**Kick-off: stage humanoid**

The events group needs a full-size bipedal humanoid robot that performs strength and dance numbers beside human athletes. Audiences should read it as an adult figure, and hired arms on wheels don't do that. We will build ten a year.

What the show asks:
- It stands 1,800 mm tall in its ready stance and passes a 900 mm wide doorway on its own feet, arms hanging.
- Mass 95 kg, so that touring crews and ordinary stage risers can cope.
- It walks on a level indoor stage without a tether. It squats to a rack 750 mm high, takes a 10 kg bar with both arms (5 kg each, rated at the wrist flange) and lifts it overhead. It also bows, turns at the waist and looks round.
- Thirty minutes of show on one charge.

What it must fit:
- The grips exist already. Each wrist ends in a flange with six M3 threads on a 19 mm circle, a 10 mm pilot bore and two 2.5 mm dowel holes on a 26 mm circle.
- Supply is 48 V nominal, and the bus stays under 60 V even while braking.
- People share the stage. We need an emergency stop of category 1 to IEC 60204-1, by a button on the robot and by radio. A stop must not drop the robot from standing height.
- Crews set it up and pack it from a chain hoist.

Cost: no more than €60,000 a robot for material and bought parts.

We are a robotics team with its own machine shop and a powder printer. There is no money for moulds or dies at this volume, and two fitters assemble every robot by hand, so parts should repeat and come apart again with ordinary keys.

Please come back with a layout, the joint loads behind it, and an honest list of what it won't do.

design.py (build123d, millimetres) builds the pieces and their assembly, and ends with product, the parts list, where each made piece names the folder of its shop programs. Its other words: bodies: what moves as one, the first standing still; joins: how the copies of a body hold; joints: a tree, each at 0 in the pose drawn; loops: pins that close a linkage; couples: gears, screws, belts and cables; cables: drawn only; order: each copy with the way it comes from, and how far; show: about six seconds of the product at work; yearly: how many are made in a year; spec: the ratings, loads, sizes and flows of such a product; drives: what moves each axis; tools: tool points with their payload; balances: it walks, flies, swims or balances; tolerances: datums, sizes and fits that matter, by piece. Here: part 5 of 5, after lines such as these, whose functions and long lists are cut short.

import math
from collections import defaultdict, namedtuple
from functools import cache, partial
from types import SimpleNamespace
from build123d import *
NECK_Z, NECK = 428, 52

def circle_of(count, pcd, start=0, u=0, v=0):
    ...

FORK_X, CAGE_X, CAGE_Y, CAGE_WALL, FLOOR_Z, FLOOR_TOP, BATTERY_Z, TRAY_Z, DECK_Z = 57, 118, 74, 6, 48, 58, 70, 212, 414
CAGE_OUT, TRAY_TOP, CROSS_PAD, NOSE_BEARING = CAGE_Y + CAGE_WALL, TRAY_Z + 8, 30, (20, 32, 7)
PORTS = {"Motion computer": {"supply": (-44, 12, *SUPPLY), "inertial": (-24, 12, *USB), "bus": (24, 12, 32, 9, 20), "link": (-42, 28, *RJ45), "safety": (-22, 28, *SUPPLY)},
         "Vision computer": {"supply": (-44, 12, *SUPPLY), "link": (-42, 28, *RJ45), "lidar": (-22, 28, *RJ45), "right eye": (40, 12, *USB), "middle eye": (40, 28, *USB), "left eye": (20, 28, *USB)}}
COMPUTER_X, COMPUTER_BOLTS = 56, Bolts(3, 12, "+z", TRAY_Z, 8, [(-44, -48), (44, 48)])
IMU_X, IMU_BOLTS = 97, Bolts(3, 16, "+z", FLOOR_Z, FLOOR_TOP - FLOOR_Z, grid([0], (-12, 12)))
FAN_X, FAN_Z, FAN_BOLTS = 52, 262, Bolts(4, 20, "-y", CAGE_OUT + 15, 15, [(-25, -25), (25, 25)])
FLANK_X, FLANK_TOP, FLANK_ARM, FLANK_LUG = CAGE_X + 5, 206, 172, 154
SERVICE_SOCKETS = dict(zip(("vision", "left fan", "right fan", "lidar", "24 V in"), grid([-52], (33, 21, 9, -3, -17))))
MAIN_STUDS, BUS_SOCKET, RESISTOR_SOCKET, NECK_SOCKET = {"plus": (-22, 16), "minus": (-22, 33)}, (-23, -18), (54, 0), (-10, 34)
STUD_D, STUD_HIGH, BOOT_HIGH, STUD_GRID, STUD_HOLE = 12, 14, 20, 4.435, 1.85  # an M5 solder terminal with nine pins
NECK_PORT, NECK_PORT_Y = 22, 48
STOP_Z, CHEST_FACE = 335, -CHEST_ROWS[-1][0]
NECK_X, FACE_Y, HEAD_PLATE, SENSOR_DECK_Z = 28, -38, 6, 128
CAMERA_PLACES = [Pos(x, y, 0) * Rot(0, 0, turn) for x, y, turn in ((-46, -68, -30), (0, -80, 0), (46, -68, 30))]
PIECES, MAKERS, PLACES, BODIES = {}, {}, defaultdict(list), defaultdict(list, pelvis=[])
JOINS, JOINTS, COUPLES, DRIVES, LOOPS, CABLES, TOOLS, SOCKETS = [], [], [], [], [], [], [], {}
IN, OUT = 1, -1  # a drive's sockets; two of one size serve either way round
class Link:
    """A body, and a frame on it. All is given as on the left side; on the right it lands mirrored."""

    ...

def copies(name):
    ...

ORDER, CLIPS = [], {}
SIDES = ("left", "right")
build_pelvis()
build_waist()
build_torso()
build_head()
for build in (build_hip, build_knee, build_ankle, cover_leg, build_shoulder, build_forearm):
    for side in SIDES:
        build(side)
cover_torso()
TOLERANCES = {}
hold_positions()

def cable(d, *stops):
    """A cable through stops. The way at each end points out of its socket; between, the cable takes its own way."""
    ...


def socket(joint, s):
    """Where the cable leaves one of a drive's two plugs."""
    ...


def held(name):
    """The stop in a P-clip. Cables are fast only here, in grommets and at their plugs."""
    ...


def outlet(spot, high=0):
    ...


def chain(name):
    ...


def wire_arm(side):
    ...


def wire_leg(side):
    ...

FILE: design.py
def wire_trunk():
    pelvis, cross, torso, neck, head = (Link(name) for name in ("pelvis", "waist cross", "torso", "neck", "head"))
    service = lambda name: outlet(SERVICE_SOCKETS[name])
    battery = lambda y: torso.at(-104, y, BATTERY_Z + 115, "-x")
    unit = lambda x, y: torso.at(-FLANK_X - x, y, 156, "+z")
    port = lambda s, y, z, wide, high, long: torso.at(s * (COMPUTER_X + 52 + long), y, TRAY_TOP + z, (s, 0, 0))
    motion, vision = (lambda name: port(1, *PORTS["Motion computer"][name])), (lambda name: port(-1, *PORTS["Vision computer"][name]))
    safety = lambda x: torso.at(x, -CAGE_Y, 324, "+y")
    control = lambda s: torso.at(s * 43, -CAGE_OUT - 12, 219, (s, 0, 0))
    cable(7, battery(9), torso.at(-142, 28, 189), unit(33, 56))
    cable(7, unit(12, 52), torso.at(-145, 28, 180), unit(33, 6))
    cable(4, battery(-9), torso.at(-137, -12, 182), unit(14, -34))
    cable(7, unit(20, -10), torso.at(-102, -28, 191), torso.at(-5, 8, 182), torso.at(98, -11, 184), torso.at(157, -3, 203), torso.at(190, -18, 172), outlet(MAIN_STUDS["plus"], STUD_HIGH))
    cable(7, torso.at(-80, -8, BATTERY_Z + 112, "+x"), torso.at(17, -14, 187), torso.at(88, -29, 201), torso.at(165, -43, 214), torso.at(185, -27, 180), outlet(MAIN_STUDS["minus"], STUD_HIGH))
    cable(4, unit(12, -54), torso.at(-121, -36, 187), torso.at(120, -37, 188), torso.at(156, -42, 178), torso.at(162, -43, 142), service("24 V in"))
    cable(3, torso.at(-80, 8, BATTERY_Z + 112, "+x"), torso.at(-62, -30, 204), torso.at(-68, -78, 199), torso.at(-62, -94, 214), control(-1))
    cable(3, control(1), torso.at(60, -90, 236), torso.at(48, -67, 274), torso.at(30, -51, 314), safety(17))
    cable(5, outlet(RESISTOR_SOCKET), torso.at(170, 56, 148), torso.at(140, 37, 186), torso.at(100, 42, 192), torso.at(86, 78, 197), torso.at(72, 93, 214), torso.at(43, CAGE_OUT + 12, 219, "+x"))
    cable(3, safety(10), torso.at(34, -44, 318), torso.at(96, -62, 296), torso.at(144, -58, 252), motion("supply"))
    cable(4, service("vision"), torso.at(182, -41, 162), torso.at(163, -57, 239), torso.at(101, -56, 287), torso.at(-100, -57, 285), torso.at(-146, -56, 256), vision("supply"))
    cable(5, outlet(BUS_SOCKET), torso.at(189, -12, 140), torso.at(164, 16, 207), motion("bus"))
    cable(3, motion("inertial"), torso.at(174, -22, 216), torso.at(197, -19, 148), torso.at(160, -31, 58), torso.at(97, -19, 30), torso.at(67, -8, 49), torso.at(IMU_X - 13, 0, FLOOR_TOP + 5, "-x"))
    cable(4, motion("link"), torso.at(148, -43, 268), torso.at(103, -44, 292), torso.at(-100, -45, 288), torso.at(-149, -46, 273), vision("link"))
    cable(3, motion("safety"), torso.at(138, -28, 262), torso.at(96, -36, 288), torso.at(24, -36, 316), safety(3))
    cable(3, safety(-3), torso.at(-3, 0, 322), torso.at(0, CHEST_FACE - 42, STOP_Z, "-y"))
    cable(3, safety(-17), torso.at(-36, -50, 316), torso.at(-98, -38, 290), torso.at(-152, -32, 264), torso.at(-140, -2, 204), unit(6, 6))
    cable(3, safety(-10), torso.at(-32, -40, 318), torso.at(-98, -36, 296), torso.at(-158, -26, 264), torso.at(-150, 30, 210), unit(8, 32))
    cable(3, service("left fan"), torso.at(158, -50, 188), torso.at(139, 42, 222), torso.at(119, 74, 254), torso.at(101, 84, 262), torso.at(FAN_X + 30, CAGE_OUT + 7, FAN_Z, "+x"))
    cable(3, service("right fan"), torso.at(160, -31, 171), torso.at(139, 38, 210), torso.at(101, 58, 233), torso.at(-84, 60, 236), torso.at(-113, 71, 248), torso.at(-105, 84, 261), torso.at(-FAN_X - 30, CAGE_OUT + 7, FAN_Z, "-x"))

    cable(8, chain("waist"), torso.at(169, -27, 89), torso.at(175, -7, 86), held("waist"), torso.at(140, 53, 33), torso.at(99, 112, 42), torso.at(38, 177, 86), socket("waist roll", IN))
    cable(6, socket("waist roll", OUT), torso.at(-22, 180, 70), torso.at(-46, 182, 63), held("waist roll out"), torso.at(-62, 165, -28), torso.at(-80, 115, 0), held("waist pitch in"), socket("waist pitch", -1))
    cable(6, socket("waist pitch", 1), held("waist pitch out"), cross.at(-88, 97, -17), pelvis.at(-96, 92, 1084), pelvis.at(-84, 109, 1068), pelvis.at(-64, 88, 1045), pelvis.at(-60, 65, 1025), pelvis.at(-67, 62, 973), held("keel"), pelvis.at(-14, 42, 944), socket("waist yaw", -1))

    # six leads rise side by side through the deck behind the neck
    lanes = [torso.at(x, y, NECK_Z - 2, "+z") for x, y in circle_of(6, 12, 0, 0, NECK_PORT_Y)]
    cable(4, outlet(NECK_SOCKET), torso.at(159, -2, 176), torso.at(131, 33, 269), torso.at(71, 45, 300), torso.at(14, 42, 349), socket("neck yaw", 1))
    cable(4, socket("neck yaw", -1), torso.at(7, 55, 364), lanes[4], neck.at(1, 46, -28), neck.at(-2, 51, 26), neck.at(-40, 39, 10), socket("neck pitch", -1))
    lidar = lambda x: head.at(x, FACE_Y - HEAD_PLATE, 58, "+y")
    cable(3, service("lidar"), torso.at(189, -42, 126), torso.at(179, 24, 227), torso.at(92, 60, 291), torso.at(22, 54, 378), lanes[0], head.at(10, 41, 18), head.at(5, 1, 55), lidar(2.5))
    cable(3, vision("lidar"), torso.at(-145, -24, 265), torso.at(-96, -22, 282), torso.at(-39, 27, 309), torso.at(-9, 56, 372), lanes[1], head.at(0, 47, 15), head.at(-2, 3, 51), lidar(-2.5))
    eyes = [(head * place).at(0, 10, SENSOR_DECK_Z - 22, "+y") for place in CAMERA_PLACES]
    cable(3, vision("right eye"), torso.at(-150, 50, 254), torso.at(-96, 56, 290), torso.at(-23, 50, 373), lanes[3], head.at(-14, 47, 20), head.at(-30, -11, 97), eyes[0])
    cable(3, vision("middle eye"), torso.at(-144, 44, 264), torso.at(-94, 47, 288), torso.at(-20, 60, 359), lanes[2], head.at(-9, 48, 17), head.at(-2, -11, 94), eyes[1])
    cable(3, vision("left eye"), torso.at(-144, 27, 264), torso.at(-92, 38, 286), torso.at(-24, 44, 340), torso.at(-4, 41, 373), lanes[5], head.at(14, 39, 20), head.at(37, 15, 80), head.at(38, -22, 102), eyes[2])


for side in SIDES:
    wire_arm(side)
    wire_leg(side)
wire_trunk()

if __name__ == "__main__":
    assembly = Compound(children=[
        *copies("Pelvis deck"),  # Pelvis deck
        *copies("Pelvis back"),  # Pelvis back
        *copies("Screw M6x30"),  # Screw M6x30
        *copies("Stator 100 mm"),  # Stator 100 mm
        *copies("Rotor 100 mm"),  # Rotor 100 mm
        *copies("Bearing 6801 outer ring"),  # Bearing 6801 outer ring
        *copies("Bearing 6801 inner ring"),  # Bearing 6801 inner ring
        *copies("Crossed roller 50 outer ring"),  # Crossed roller 50 outer ring
        *copies("Crossed roller 50 inner ring"),  # Crossed roller 50 inner ring
        *copies("Ring gear P100"),  # Ring gear P100
        *copies("Planet carrier P100"),  # Planet carrier P100
        *copies("Sun gear P100"),  # Sun gear P100
        *copies("Lip seal 62 mm"),  # Lip seal 62 mm
        *copies("Shim 72 x 80"),  # Shim 72 x 80
        *copies("Shim 50 x 61"),  # Shim 50 x 61
        *copies("Wave washer 21 mm"),  # Wave washer 21 mm
        *copies("Code disc 12 mm"),  # Code disc 12 mm
        *copies("Encoder magnet"),  # Encoder magnet
        *copies("Spindle bush"),  # Spindle bush
        *copies("Driver board large"),  # Driver board large
        *copies("Bus socket large"),  # Bus socket large
        *copies("Rear cap large"),  # Rear cap large
        *copies("Gap pad large"),  # Gap pad large
        *copies("Lead grommet large"),  # Lead grommet large
        *copies("Motor housing P100"),  # Motor housing P100
        *copies("End shield P100"),  # End shield P100
        *copies("Nose P100"),  # Nose P100
        *copies("Gear housing P100"),  # Gear housing P100
        *copies("Rotor shaft P100"),  # Rotor shaft P100
        *copies("Output flange P100"),  # Output flange P100
        *copies("Encoder spindle P100"),  # Encoder spindle P100
        *copies("Screw M2.5x6"),  # Screw M2.5x6
        *copies("Dowel 4x16"),  # Dowel 4x16
        *copies("Dowel 4x12"),  # Dowel 4x12
        *copies("Button screw M3x20"),  # Button screw M3x20
        *copies("Screw M2.5x8"),  # Screw M2.5x8
        *copies("Screw M2.5x10"),  # Screw M2.5x10
        *copies("Screw M5x18"),  # Screw M5x18
        *copies("Pelvis tray"),  # Pelvis tray
        *copies("Pelvis board"),  # Pelvis board
        *copies("Upright socket trunk"),  # Upright socket trunk
        *copies("Upright socket heavy"),  # Upright socket heavy
        *copies("Screw M3x12"),  # Screw M3x12
        *copies("Pelvis lid"),  # Pelvis lid
        *copies("Screw M3x14"),  # Screw M3x14
        *copies("Bus plug trunk"),  # Bus plug trunk
        *copies("Bus plug heavy"),  # Bus plug heavy
        *copies("Waist foot"),  # Waist foot
        *copies("Screw M6x22"),  # Screw M6x22
        *copies("Crossed roller 70 outer ring"),  # Crossed roller 70 outer ring
        *copies("Crossed roller 70 inner ring"),  # Crossed roller 70 inner ring
        *copies("Circular spline W32"),  # Circular spline W32
        *copies("Flexspline W32"),  # Flexspline W32
        *copies("Wave generator W32"),  # Wave generator W32
        *copies("Lip seal 80 mm"),  # Lip seal 80 mm
        *copies("Shim 90 x 100"),  # Shim 90 x 100
        *copies("Shim 70 x 79"),  # Shim 70 x 79
        *copies("Motor housing W32"),  # Motor housing W32
        *copies("End shield W32"),  # End shield W32
        *copies("Nose W32"),  # Nose W32
        *copies("Gear housing W32"),  # Gear housing W32
        *copies("Rotor shaft W32"),  # Rotor shaft W32
        *copies("Output flange W32"),  # Output flange W32
        *copies("Encoder spindle W32"),  # Encoder spindle W32
        *copies("Clamp hub W32"),  # Clamp hub W32
        *copies("Brake body W32"),  # Brake body W32
        *copies("Brake disc W32"),  # Brake disc W32
        *copies("Screw M2.5x12"),  # Screw M2.5x12
        *copies("Dowel 6x20"),  # Dowel 6x20
        *copies("Screw M6x18"),  # Screw M6x18
        *copies("Screw M4x22"),  # Screw M4x22
        *copies("Stator 85 mm"),  # Stator 85 mm
        *copies("Rotor 85 mm"),  # Rotor 85 mm
        *copies("Circular spline W25 ratio 160"),  # Circular spline W25 ratio 160
        *copies("Flexspline W25 ratio 160"),  # Flexspline W25 ratio 160
        *copies("Wave generator W25 ratio 160"),  # Wave generator W25 ratio 160
        *copies("Driver board heavy"),  # Driver board heavy
        *copies("Bus socket heavy"),  # Bus socket heavy
        *copies("Motor housing W25"),  # Motor housing W25
        *copies("End shield W25"),  # End shield W25
        *copies("Nose W25"),  # Nose W25
        *copies("Gear housing W25"),  # Gear housing W25
        *copies("Rotor shaft W25"),  # Rotor shaft W25
        *copies("Output flange W25"),  # Output flange W25
        *copies("Encoder spindle W25"),  # Encoder spindle W25
        *copies("Clamp hub W25"),  # Clamp hub W25
        *copies("Brake body W25"),  # Brake body W25
        *copies("Brake disc W25"),  # Brake disc W25
        *copies("Dowel 4x10"),  # Dowel 4x10
        *copies("Screw M4x18"),  # Screw M4x18
        *copies("Waist cross"),  # Waist cross
        *copies("Waist idler cheek"),  # Waist idler cheek
        *copies("Waist bracket"),  # Waist bracket
        *copies("Bearing 25 x 37 outer ring"),  # Bearing 25 x 37 outer ring
        *copies("Bearing 25 x 37 inner ring"),  # Bearing 25 x 37 inner ring
        *copies("Bearing 20 x 32 outer ring"),  # Bearing 20 x 32 outer ring
        *copies("Bearing 20 x 32 inner ring"),  # Bearing 20 x 32 inner ring
        *copies("Torso back"),  # Torso back
        *copies("Screw M5x50"),  # Screw M5x50
        *copies("Screw M6x16"),  # Screw M6x16
        *copies("Screw M5x60"),  # Screw M5x60
        *copies("Waist drive cheek"),  # Waist drive cheek
        *copies("Screw M6x12"),  # Screw M6x12
        *copies("Screw M5x12"),  # Screw M5x12
        *copies("Pull dowel 6x20"),  # Pull dowel 6x20
        *copies("Bus plug large"),  # Bus plug large
        *copies("P-clip 6 mm"),  # P-clip 6 mm
        *copies("Screw M3x6"),  # Screw M3x6
        *copies("Torso floor"),  # Torso floor
        *copies("Inertial unit"),  # Inertial unit
        *copies("Screw M3x16"),  # Screw M3x16
        *copies("Battery"),  # Battery
        *copies("Screw M5x25"),  # Screw M5x25
        *copies("Screw M4x12"),  # Screw M4x12
        *copies("Waist cap"),  # Waist cap
        *copies("Screw M4x10"),  # Screw M4x10
        *copies("Computer tray"),  # Computer tray
        *copies("Motion computer"),  # Motion computer
        *copies("Vision computer"),  # Vision computer
        *copies("Stator 40 mm"),  # Stator 40 mm
        *copies("Rotor 40 mm"),  # Rotor 40 mm
        *copies("Bearing 686 outer ring"),  # Bearing 686 outer ring
        *copies("Bearing 686 inner ring"),  # Bearing 686 inner ring
        *copies("Crossed roller 25 outer ring"),  # Crossed roller 25 outer ring
        *copies("Crossed roller 25 inner ring"),  # Crossed roller 25 inner ring
        *copies("Circular spline W14"),  # Circular spline W14
        *copies("Flexspline W14"),  # Flexspline W14
        *copies("Wave generator W14"),  # Wave generator W14
        *copies("Lip seal 31 mm"),  # Lip seal 31 mm
        *copies("Shim 37 x 41"),  # Shim 37 x 41
        *copies("Shim 25 x 30"),  # Shim 25 x 30
        *copies("Wave washer 13 mm"),  # Wave washer 13 mm
        *copies("Code disc 6 mm"),  # Code disc 6 mm
        *copies("Driver board small"),  # Driver board small
        *copies("Bus socket small"),  # Bus socket small
        *copies("Rear cap small"),  # Rear cap small
        *copies("Gap pad small"),  # Gap pad small
        *copies("Lead grommet small"),  # Lead grommet small
        *copies("Motor housing W14"),  # Motor housing W14
        *copies("End shield W14"),  # End shield W14
        *copies("Nose W14"),  # Nose W14
        *copies("Gear housing W14"),  # Gear housing W14
        *copies("Rotor shaft W14"),  # Rotor shaft W14
        *copies("Output flange W14"),  # Output flange W14
        *copies("Encoder spindle W14"),  # Encoder spindle W14
        *copies("Clamp hub W14"),  # Clamp hub W14
        *copies("Dowel 2.5x5"),  # Dowel 2.5x5
        *copies("Screw M2.5x14"),  # Screw M2.5x14
        *copies("Torso deck"),  # Torso deck
        *copies("Screw M3x40"),  # Screw M3x40
        *copies("Bus plug small"),  # Bus plug small
        *copies("Shoulder plate"),  # Shoulder plate
        *copies("Safety controller"),  # Safety controller
        *copies("Braking resistor"),  # Braking resistor
        *copies("Control converter"),  # Control converter
        *copies("Torso front"),  # Torso front
        *copies("Screw M4x8"),  # Screw M4x8
        *copies("Flank frame"),  # Flank frame
        *copies("Flank clamp"),  # Flank clamp
        *copies("Fan"),  # Fan
        *copies("Screw M4x20"),  # Screw M4x20
        *copies("P-clip 11 mm"),  # P-clip 11 mm
        *copies("P-clip 8 mm"),  # P-clip 8 mm
        *copies("Grommet 22 mm"),  # Grommet 22 mm
        *copies("Power board"),  # Power board
        *copies("Power stud"),  # Power stud
        *copies("Stud boot"),  # Stud boot
        *copies("Screw M3x8"),  # Screw M3x8
        *copies("Contactor"),  # Contactor
        *copies("Converter"),  # Converter
        *copies("Flank panel"),  # Flank panel
        *copies("Neck bracket"),  # Neck bracket
        *copies("Head cheek"),  # Head cheek
        *copies("Lidar"),  # Lidar
        *copies("Lidar window"),  # Lidar window
        *copies("Face plate"),  # Face plate
        *copies("Sensor deck"),  # Sensor deck
        *copies("Camera"),  # Camera
        *copies("Screw M3x10"),  # Screw M3x10
        *copies("Face shell"),  # Face shell
        *copies("Visor"),  # Visor
        *copies("Skull shell"),  # Skull shell
        *copies("Stator 150 mm"),  # Stator 150 mm
        *copies("Rotor 150 mm"),  # Rotor 150 mm
        *copies("Bearing 6802 outer ring"),  # Bearing 6802 outer ring
        *copies("Bearing 6802 inner ring"),  # Bearing 6802 inner ring
        *copies("Ring gear P150"),  # Ring gear P150
        *copies("Planet carrier P150"),  # Planet carrier P150
        *copies("Sun gear P150"),  # Sun gear P150
        *copies("Wave washer 24 mm"),  # Wave washer 24 mm
        *copies("Code disc 15 mm"),  # Code disc 15 mm
        *copies("Motor housing P150 bright"),  # Motor housing P150 bright
        *copies("End shield P150 bright"),  # End shield P150 bright
        *copies("Nose P150"),  # Nose P150
        *copies("Gear housing P150 bright"),  # Gear housing P150 bright
        *copies("Rotor shaft P150"),  # Rotor shaft P150
        *copies("Output flange P150"),  # Output flange P150
        *copies("Encoder spindle P150"),  # Encoder spindle P150
        *copies("Button screw M4x30"),  # Button screw M4x30
        *copies("Lead cover"),  # Lead cover
        *copies("Hip bracket"),  # Hip bracket
        *copies("Screw M8x30"),  # Screw M8x30
        *copies("Hip yoke"),  # Hip yoke
        *copies("Screw M6x25"),  # Screw M6x25
        *copies("Thigh frame left"),  # Thigh frame left
        *copies("Thigh plate left"),  # Thigh plate left
        *copies("Button screw M8x30"),  # Button screw M8x30
        *copies("Knee crank left"),  # Knee crank left
        *copies("Knee rod"),  # Knee rod
        *copies("Shin left"),  # Shin left
        *copies("Needle bearing 12 mm"),  # Needle bearing 12 mm
        *copies("Needle bearing 20 mm"),  # Needle bearing 20 mm
        *copies("Ankle bush"),  # Ankle bush
        *copies("Knee shim"),  # Knee shim
        *copies("Thrust washer 20 mm"),  # Thrust washer 20 mm
        *copies("Thrust washer 12 mm"),  # Thrust washer 12 mm
        *copies("Rod pin"),  # Rod pin
        *copies("Knee pin"),  # Knee pin
        *copies("Button screw M8x25"),  # Button screw M8x25
        *copies("Ring dowel 10x10"),  # Ring dowel 10x10
        *copies("Knee washer"),  # Knee washer
        *copies("Button screw M6x8"),  # Button screw M6x8
        *copies("P-clip 4 mm"),  # P-clip 4 mm
        *copies("Thigh frame right"),  # Thigh frame right
        *copies("Thigh plate right"),  # Thigh plate right
        *copies("Knee crank right"),  # Knee crank right
        *copies("Shin right"),  # Shin right
        *copies("Sole plate"),  # Sole plate
        *copies("Sole"),  # Sole
        *copies("Force sensor"),  # Force sensor
        *copies("Foot yoke"),  # Foot yoke
        *copies("Ankle cross"),  # Ankle cross
        *copies("Foot shaft"),  # Foot shaft
        *copies("Ankle pin 10x30"),  # Ankle pin 10x30
        *copies("Ankle pin 10x40"),  # Ankle pin 10x40
        *copies("Bearing 6800 outer ring"),  # Bearing 6800 outer ring
        *copies("Bearing 6800 inner ring"),  # Bearing 6800 inner ring
        *copies("Crossed roller 30 outer ring"),  # Crossed roller 30 outer ring
        *copies("Crossed roller 30 inner ring"),  # Crossed roller 30 inner ring
        *copies("Ring gear P85"),  # Ring gear P85
        *copies("Planet carrier P85"),  # Planet carrier P85
        *copies("Sun gear P85"),  # Sun gear P85
        *copies("Lip seal 40 mm"),  # Lip seal 40 mm
        *copies("Shim 48 x 55"),  # Shim 48 x 55
        *copies("Shim 30 x 39"),  # Shim 30 x 39
        *copies("Wave washer 19 mm"),  # Wave washer 19 mm
        *copies("Code disc 10 mm"),  # Code disc 10 mm
        *copies("Motor housing P85"),  # Motor housing P85
        *copies("End shield P85"),  # End shield P85
        *copies("Nose P85"),  # Nose P85
        *copies("Gear housing P85"),  # Gear housing P85
        *copies("Rotor shaft P85"),  # Rotor shaft P85
        *copies("Output flange P85"),  # Output flange P85
        *copies("Encoder spindle P85"),  # Encoder spindle P85
        *copies("Dowel 3x12"),  # Dowel 3x12
        *copies("Screw M4x16"),  # Screw M4x16
        *copies("Ankle crank"),  # Ankle crank
        *copies("Screw M5x22"),  # Screw M5x22
        *copies("Ankle rod outer"),  # Ankle rod outer
        *copies("Rod end"),  # Rod end
        *copies("Lock nut"),  # Lock nut
        *copies("Rod end ball"),  # Rod end ball
        *copies("Ball washer"),  # Ball washer
        *copies("Driver board fused"),  # Driver board fused
        *copies("Ankle rod inner"),  # Ankle rod inner
        *copies("Cable stay"),  # Cable stay
        *copies("Button screw M3x8"),  # Button screw M3x8
        *copies("Thigh front cover left"),  # Thigh front cover left
        *copies("Thigh rear cover left"),  # Thigh rear cover left
        *copies("Knee cover"),  # Knee cover
        *copies("Shin cover"),  # Shin cover
        *copies("Thigh front cover right"),  # Thigh front cover right
        *copies("Thigh rear cover right"),  # Thigh rear cover right
        *copies("Circular spline W25"),  # Circular spline W25
        *copies("Flexspline W25"),  # Flexspline W25
        *copies("Wave generator W25"),  # Wave generator W25
        *copies("Motor housing W25 bright"),  # Motor housing W25 bright
        *copies("End shield W25 bright"),  # End shield W25 bright
        *copies("Gear housing W25 bright"),  # Gear housing W25 bright
        *copies("Shoulder base"),  # Shoulder base
        *copies("Shoulder cuff"),  # Shoulder cuff
        *copies("Shoulder front ring"),  # Shoulder front ring
        *copies("Shoulder idler cheek"),  # Shoulder idler cheek
        *copies("Shoulder rear ring"),  # Shoulder rear ring
        *copies("Screw M5x16"),  # Screw M5x16
        *copies("Shoulder drive cheek"),  # Shoulder drive cheek
        *copies("Shoulder yoke base"),  # Shoulder yoke base
        *copies("Upper arm shell"),  # Upper arm shell
        *copies("Elbow holder left"),  # Elbow holder left
        *copies("Shoulder cap"),  # Shoulder cap
        *copies("Screw M3x35"),  # Screw M3x35
        *copies("Elbow holder right"),  # Elbow holder right
        *copies("Stator 70 mm"),  # Stator 70 mm
        *copies("Rotor 70 mm"),  # Rotor 70 mm
        *copies("Crossed roller 40 outer ring"),  # Crossed roller 40 outer ring
        *copies("Crossed roller 40 inner ring"),  # Crossed roller 40 inner ring
        *copies("Circular spline W20"),  # Circular spline W20
        *copies("Flexspline W20"),  # Flexspline W20
        *copies("Wave generator W20"),  # Wave generator W20
        *copies("Lip seal 50 mm"),  # Lip seal 50 mm
        *copies("Shim 58 x 65"),  # Shim 58 x 65
        *copies("Shim 40 x 49"),  # Shim 40 x 49
        *copies("Motor housing W20 bright"),  # Motor housing W20 bright
        *copies("End shield W20 bright"),  # End shield W20 bright
        *copies("Nose W20"),  # Nose W20
        *copies("Gear housing W20 bright"),  # Gear housing W20 bright
        *copies("Rotor shaft W20"),  # Rotor shaft W20
        *copies("Output flange W20"),  # Output flange W20
        *copies("Encoder spindle W20"),  # Encoder spindle W20
        *copies("Clamp hub W20"),  # Clamp hub W20
        *copies("Brake body W20"),  # Brake body W20
        *copies("Brake disc W20"),  # Brake disc W20
        *copies("Dowel 3x10"),  # Dowel 3x10
        *copies("Screw M2.5x25"),  # Screw M2.5x25
        *copies("Screw M4x45"),  # Screw M4x45
        *copies("Motor housing W20"),  # Motor housing W20
        *copies("End shield W20"),  # End shield W20
        *copies("Gear housing W20"),  # Gear housing W20
        *copies("Elbow base"),  # Elbow base
        *copies("Forearm shell"),  # Forearm shell
        *copies("Wrist holder"),  # Wrist holder
        *copies("Elbow cheek left"),  # Elbow cheek left
        *copies("Bearing 50 x 65 outer ring"),  # Bearing 50 x 65 outer ring
        *copies("Bearing 50 x 65 inner ring"),  # Bearing 50 x 65 inner ring
        *copies("Wrist idler cheek left"),  # Wrist idler cheek left
        *copies("Wrist drive cheek left"),  # Wrist drive cheek left
        *copies("Wrist plate"),  # Wrist plate
        *copies("Wrist sleeve"),  # Wrist sleeve
        *copies("Screw M3x45"),  # Screw M3x45
        *copies("Elbow cheek right"),  # Elbow cheek right
        *copies("Wrist idler cheek right"),  # Wrist idler cheek right
        *copies("Wrist drive cheek right"),  # Wrist drive cheek right
        *copies("Back cover"),  # Back cover
        *copies("Stop button"),  # Stop button
        *copies("Stop button nut"),  # Stop button nut
        *copies("Chest cover"),  # Chest cover
        *copies("Belly cover"),  # Belly cover
        *copies("Pelvis cover"),  # Pelvis cover
        *copies("Lifting eye"),  # Lifting eye
    ])


def pair(**angles):
    """The same move on both sides."""
    return {f"{side} {joint.replace('_', ' ')}": angle for joint, angle in angles.items() for side in SIDES}


product = {
    "name": "Full-size bipedal humanoid robot",
    "yearly": 10,
    "pieces": PIECES, "bodies": BODIES, "joins": JOINS, "joints": JOINTS, "loops": LOOPS, "couples": COUPLES,
    # Each range holds for its joint alone with the limb clear of the body; the controller keeps limbs apart
    "drives": DRIVES, "tools": TOOLS, "balances": True,
    # 48 V, 80 A (160 A for 10 s): battery, two contactors in series, 16 mm2 leads, power board. Each cable beyond has 48 V and CAN FD; a drive passes both
    #   from its inlet to its outlet, and the last plug on a pair holds its 120 ohm. A driver takes from the bus at most: P150 20 A (rated torque at full
    #   speed takes 17; peak torque holds to 90 degrees a second), W32 14 A, P100 10 A (5 in the waist), W25 7.5 A, P85 5 A, W20 4 A, W14 1.5 A.
    #   Plug, cable and largest fuse go together: AS150U (70 A), 6 mm2, 11 thick, 60 A; XT60 (30 A), 2.5 mm2, 8 thick, 30 A; XT30 (15 A), 1.5 mm2, 6 thick, 15 A;
    #   JST (3 A), 0.34 mm2, 4 thick, 3 A. Wherever a chain steps down, that driver board has the smaller fuse before its outlet. Fuse: load at the drivers' limits:
    #   Leg, 60 A time-lag, a trunk with two pairs to the pelvis board. 30 A: hip roll 20, then 15 A: hip yaw 10. 30 A: hip pitch 20.
    #     30 A: knee 20, then 15 A: both ankle drives 10, then 3 A: force sensor.
    #   Shoulder, 25 A: pitch 7.5, then 15 A: roll and twist 15. Elbow, 15 A: elbow and forearm twist 8, then 3 A: wrist bend and tilt 3.
    #   Waist, 25 A: roll 7.5, then 15 A: pitch and yaw, which share a limit of 15. Neck, 3 A: yaw and pitch 3.
    #   The motion computer holds the rms current of each fuse over 10 s to 80% of its rating, and of the whole robot to 80 A; a leg may take its 80 A for a second.
    #   Braking current goes into the battery. If that is full or cut off, the power board's chopper, fed by the bus itself, holds 57 V with the braking resistor
    #   (26 A pulses, behind a 10 A fuse and a thermal fuse). Should those open, each driver shorts its windings at 60 V.
    # Each motor has its driver board behind it and three leads through the end shield; both encoders are chips on that board,
    #   and the brake of a W20, W25 or W32 has two leads to its output J3. The board makes its own 10 V, 5 V and 3.3 V. Joint zeros are stored with the links in a setting jig.
    # 24 V services, 10 A: the battery's second outlet, converter, power board, and a fuse and a cable each to vision computer (2.5 A on 4), lidar (0.3 on 1) and both fans (0.1 on 0.5).
    # 24 V control, 2 A: the battery's third outlet, control converter, safety controller (0.1 A). That alone feeds the motion computer (1 A) and each contactor's
    #   coil (0.1 A), by cables that cross no joint, so no fault in the services reaches them.
    # Stop (category 1, IEC 60204-1): either channel of the button, or the radio stop, trips the safety controller. It tells the motion computer, which sinks the robot
    #   to its knees, since the legs have no brakes. If that computer's watchdog trips, the safety controller switches it off at once: after 10 ms without a command
    #   each driver by itself stops its joint and drops its brake, or, if it has none, yields at no more than 45 degrees a second. 3 s after any trip each channel
    #   opens its own contactor, and either cuts all drives. Only a reset by radio restarts them, and only if both mirror contacts have reported open.
    # 5 V, 0.7 A: USB from the vision computer to the three cameras, and from the motion computer to the inertial unit.
    # Ethernet runs from the lidar to the vision computer, and from there to the motion computer; commands come by Wi-Fi.
    "cables": CABLES,
    "order": ORDER,
    "tolerances": TOLERANCES,
    "show": [
        {"move": pair(hip_pitch=38, knee=55, ankle_pitch=17, shoulder_pitch=65, shoulder_roll=8, elbow=-40, wrist_bend=-60) | {"waist pitch": 15, "neck pitch": 18}, "seconds": 1.2},
        {"move": pair(hip_pitch=0, knee=0, ankle_pitch=0, shoulder_pitch=50, elbow=55, forearm_twist=80, wrist_bend=0) | {"waist pitch": 0, "neck pitch": 0}, "seconds": 1},
        {"move": pair(shoulder_pitch=180, shoulder_roll=18, arm_twist=25, elbow=-45, wrist_tilt=40) | {"neck pitch": -20}, "seconds": 1},
        {"move": pair(shoulder_pitch=30, shoulder_roll=45, arm_twist=0, elbow=0, forearm_twist=0, wrist_tilt=0) | {"waist yaw": 30, "waist roll": 6, "neck yaw": 60, "neck pitch": 0}, "seconds": 1.2},
        {"move": pair(shoulder_roll=8) | {"waist yaw": 0, "waist roll": 0, "neck yaw": 0, "left hip pitch": 40, "left knee": 45, "left hip roll": 6, "left hip yaw": -10, "left ankle roll": 6,
                                          "left shoulder pitch": -5, "right shoulder pitch": 45}, "seconds": 0.7},
        {"move": {"left hip pitch": 0, "left knee": 0, "left hip roll": 0, "left hip yaw": 0, "left ankle roll": 0} | pair(shoulder_pitch=20), "seconds": 0.4},
        {"move": {"right hip pitch": 40, "right knee": 45, "right hip roll": 6, "right hip yaw": -10, "right ankle roll": 6, "right shoulder pitch": -5, "left shoulder pitch": 45}, "seconds": 0.5},
        {"move": pair(hip_pitch=0, knee=0, hip_roll=0, hip_yaw=0, ankle_roll=0, shoulder_pitch=0, shoulder_roll=0), "seconds": 0.5},
    ],
    "spec": {"grams": 95000, "volts": 48, "size": [None, None, 1800]},
}
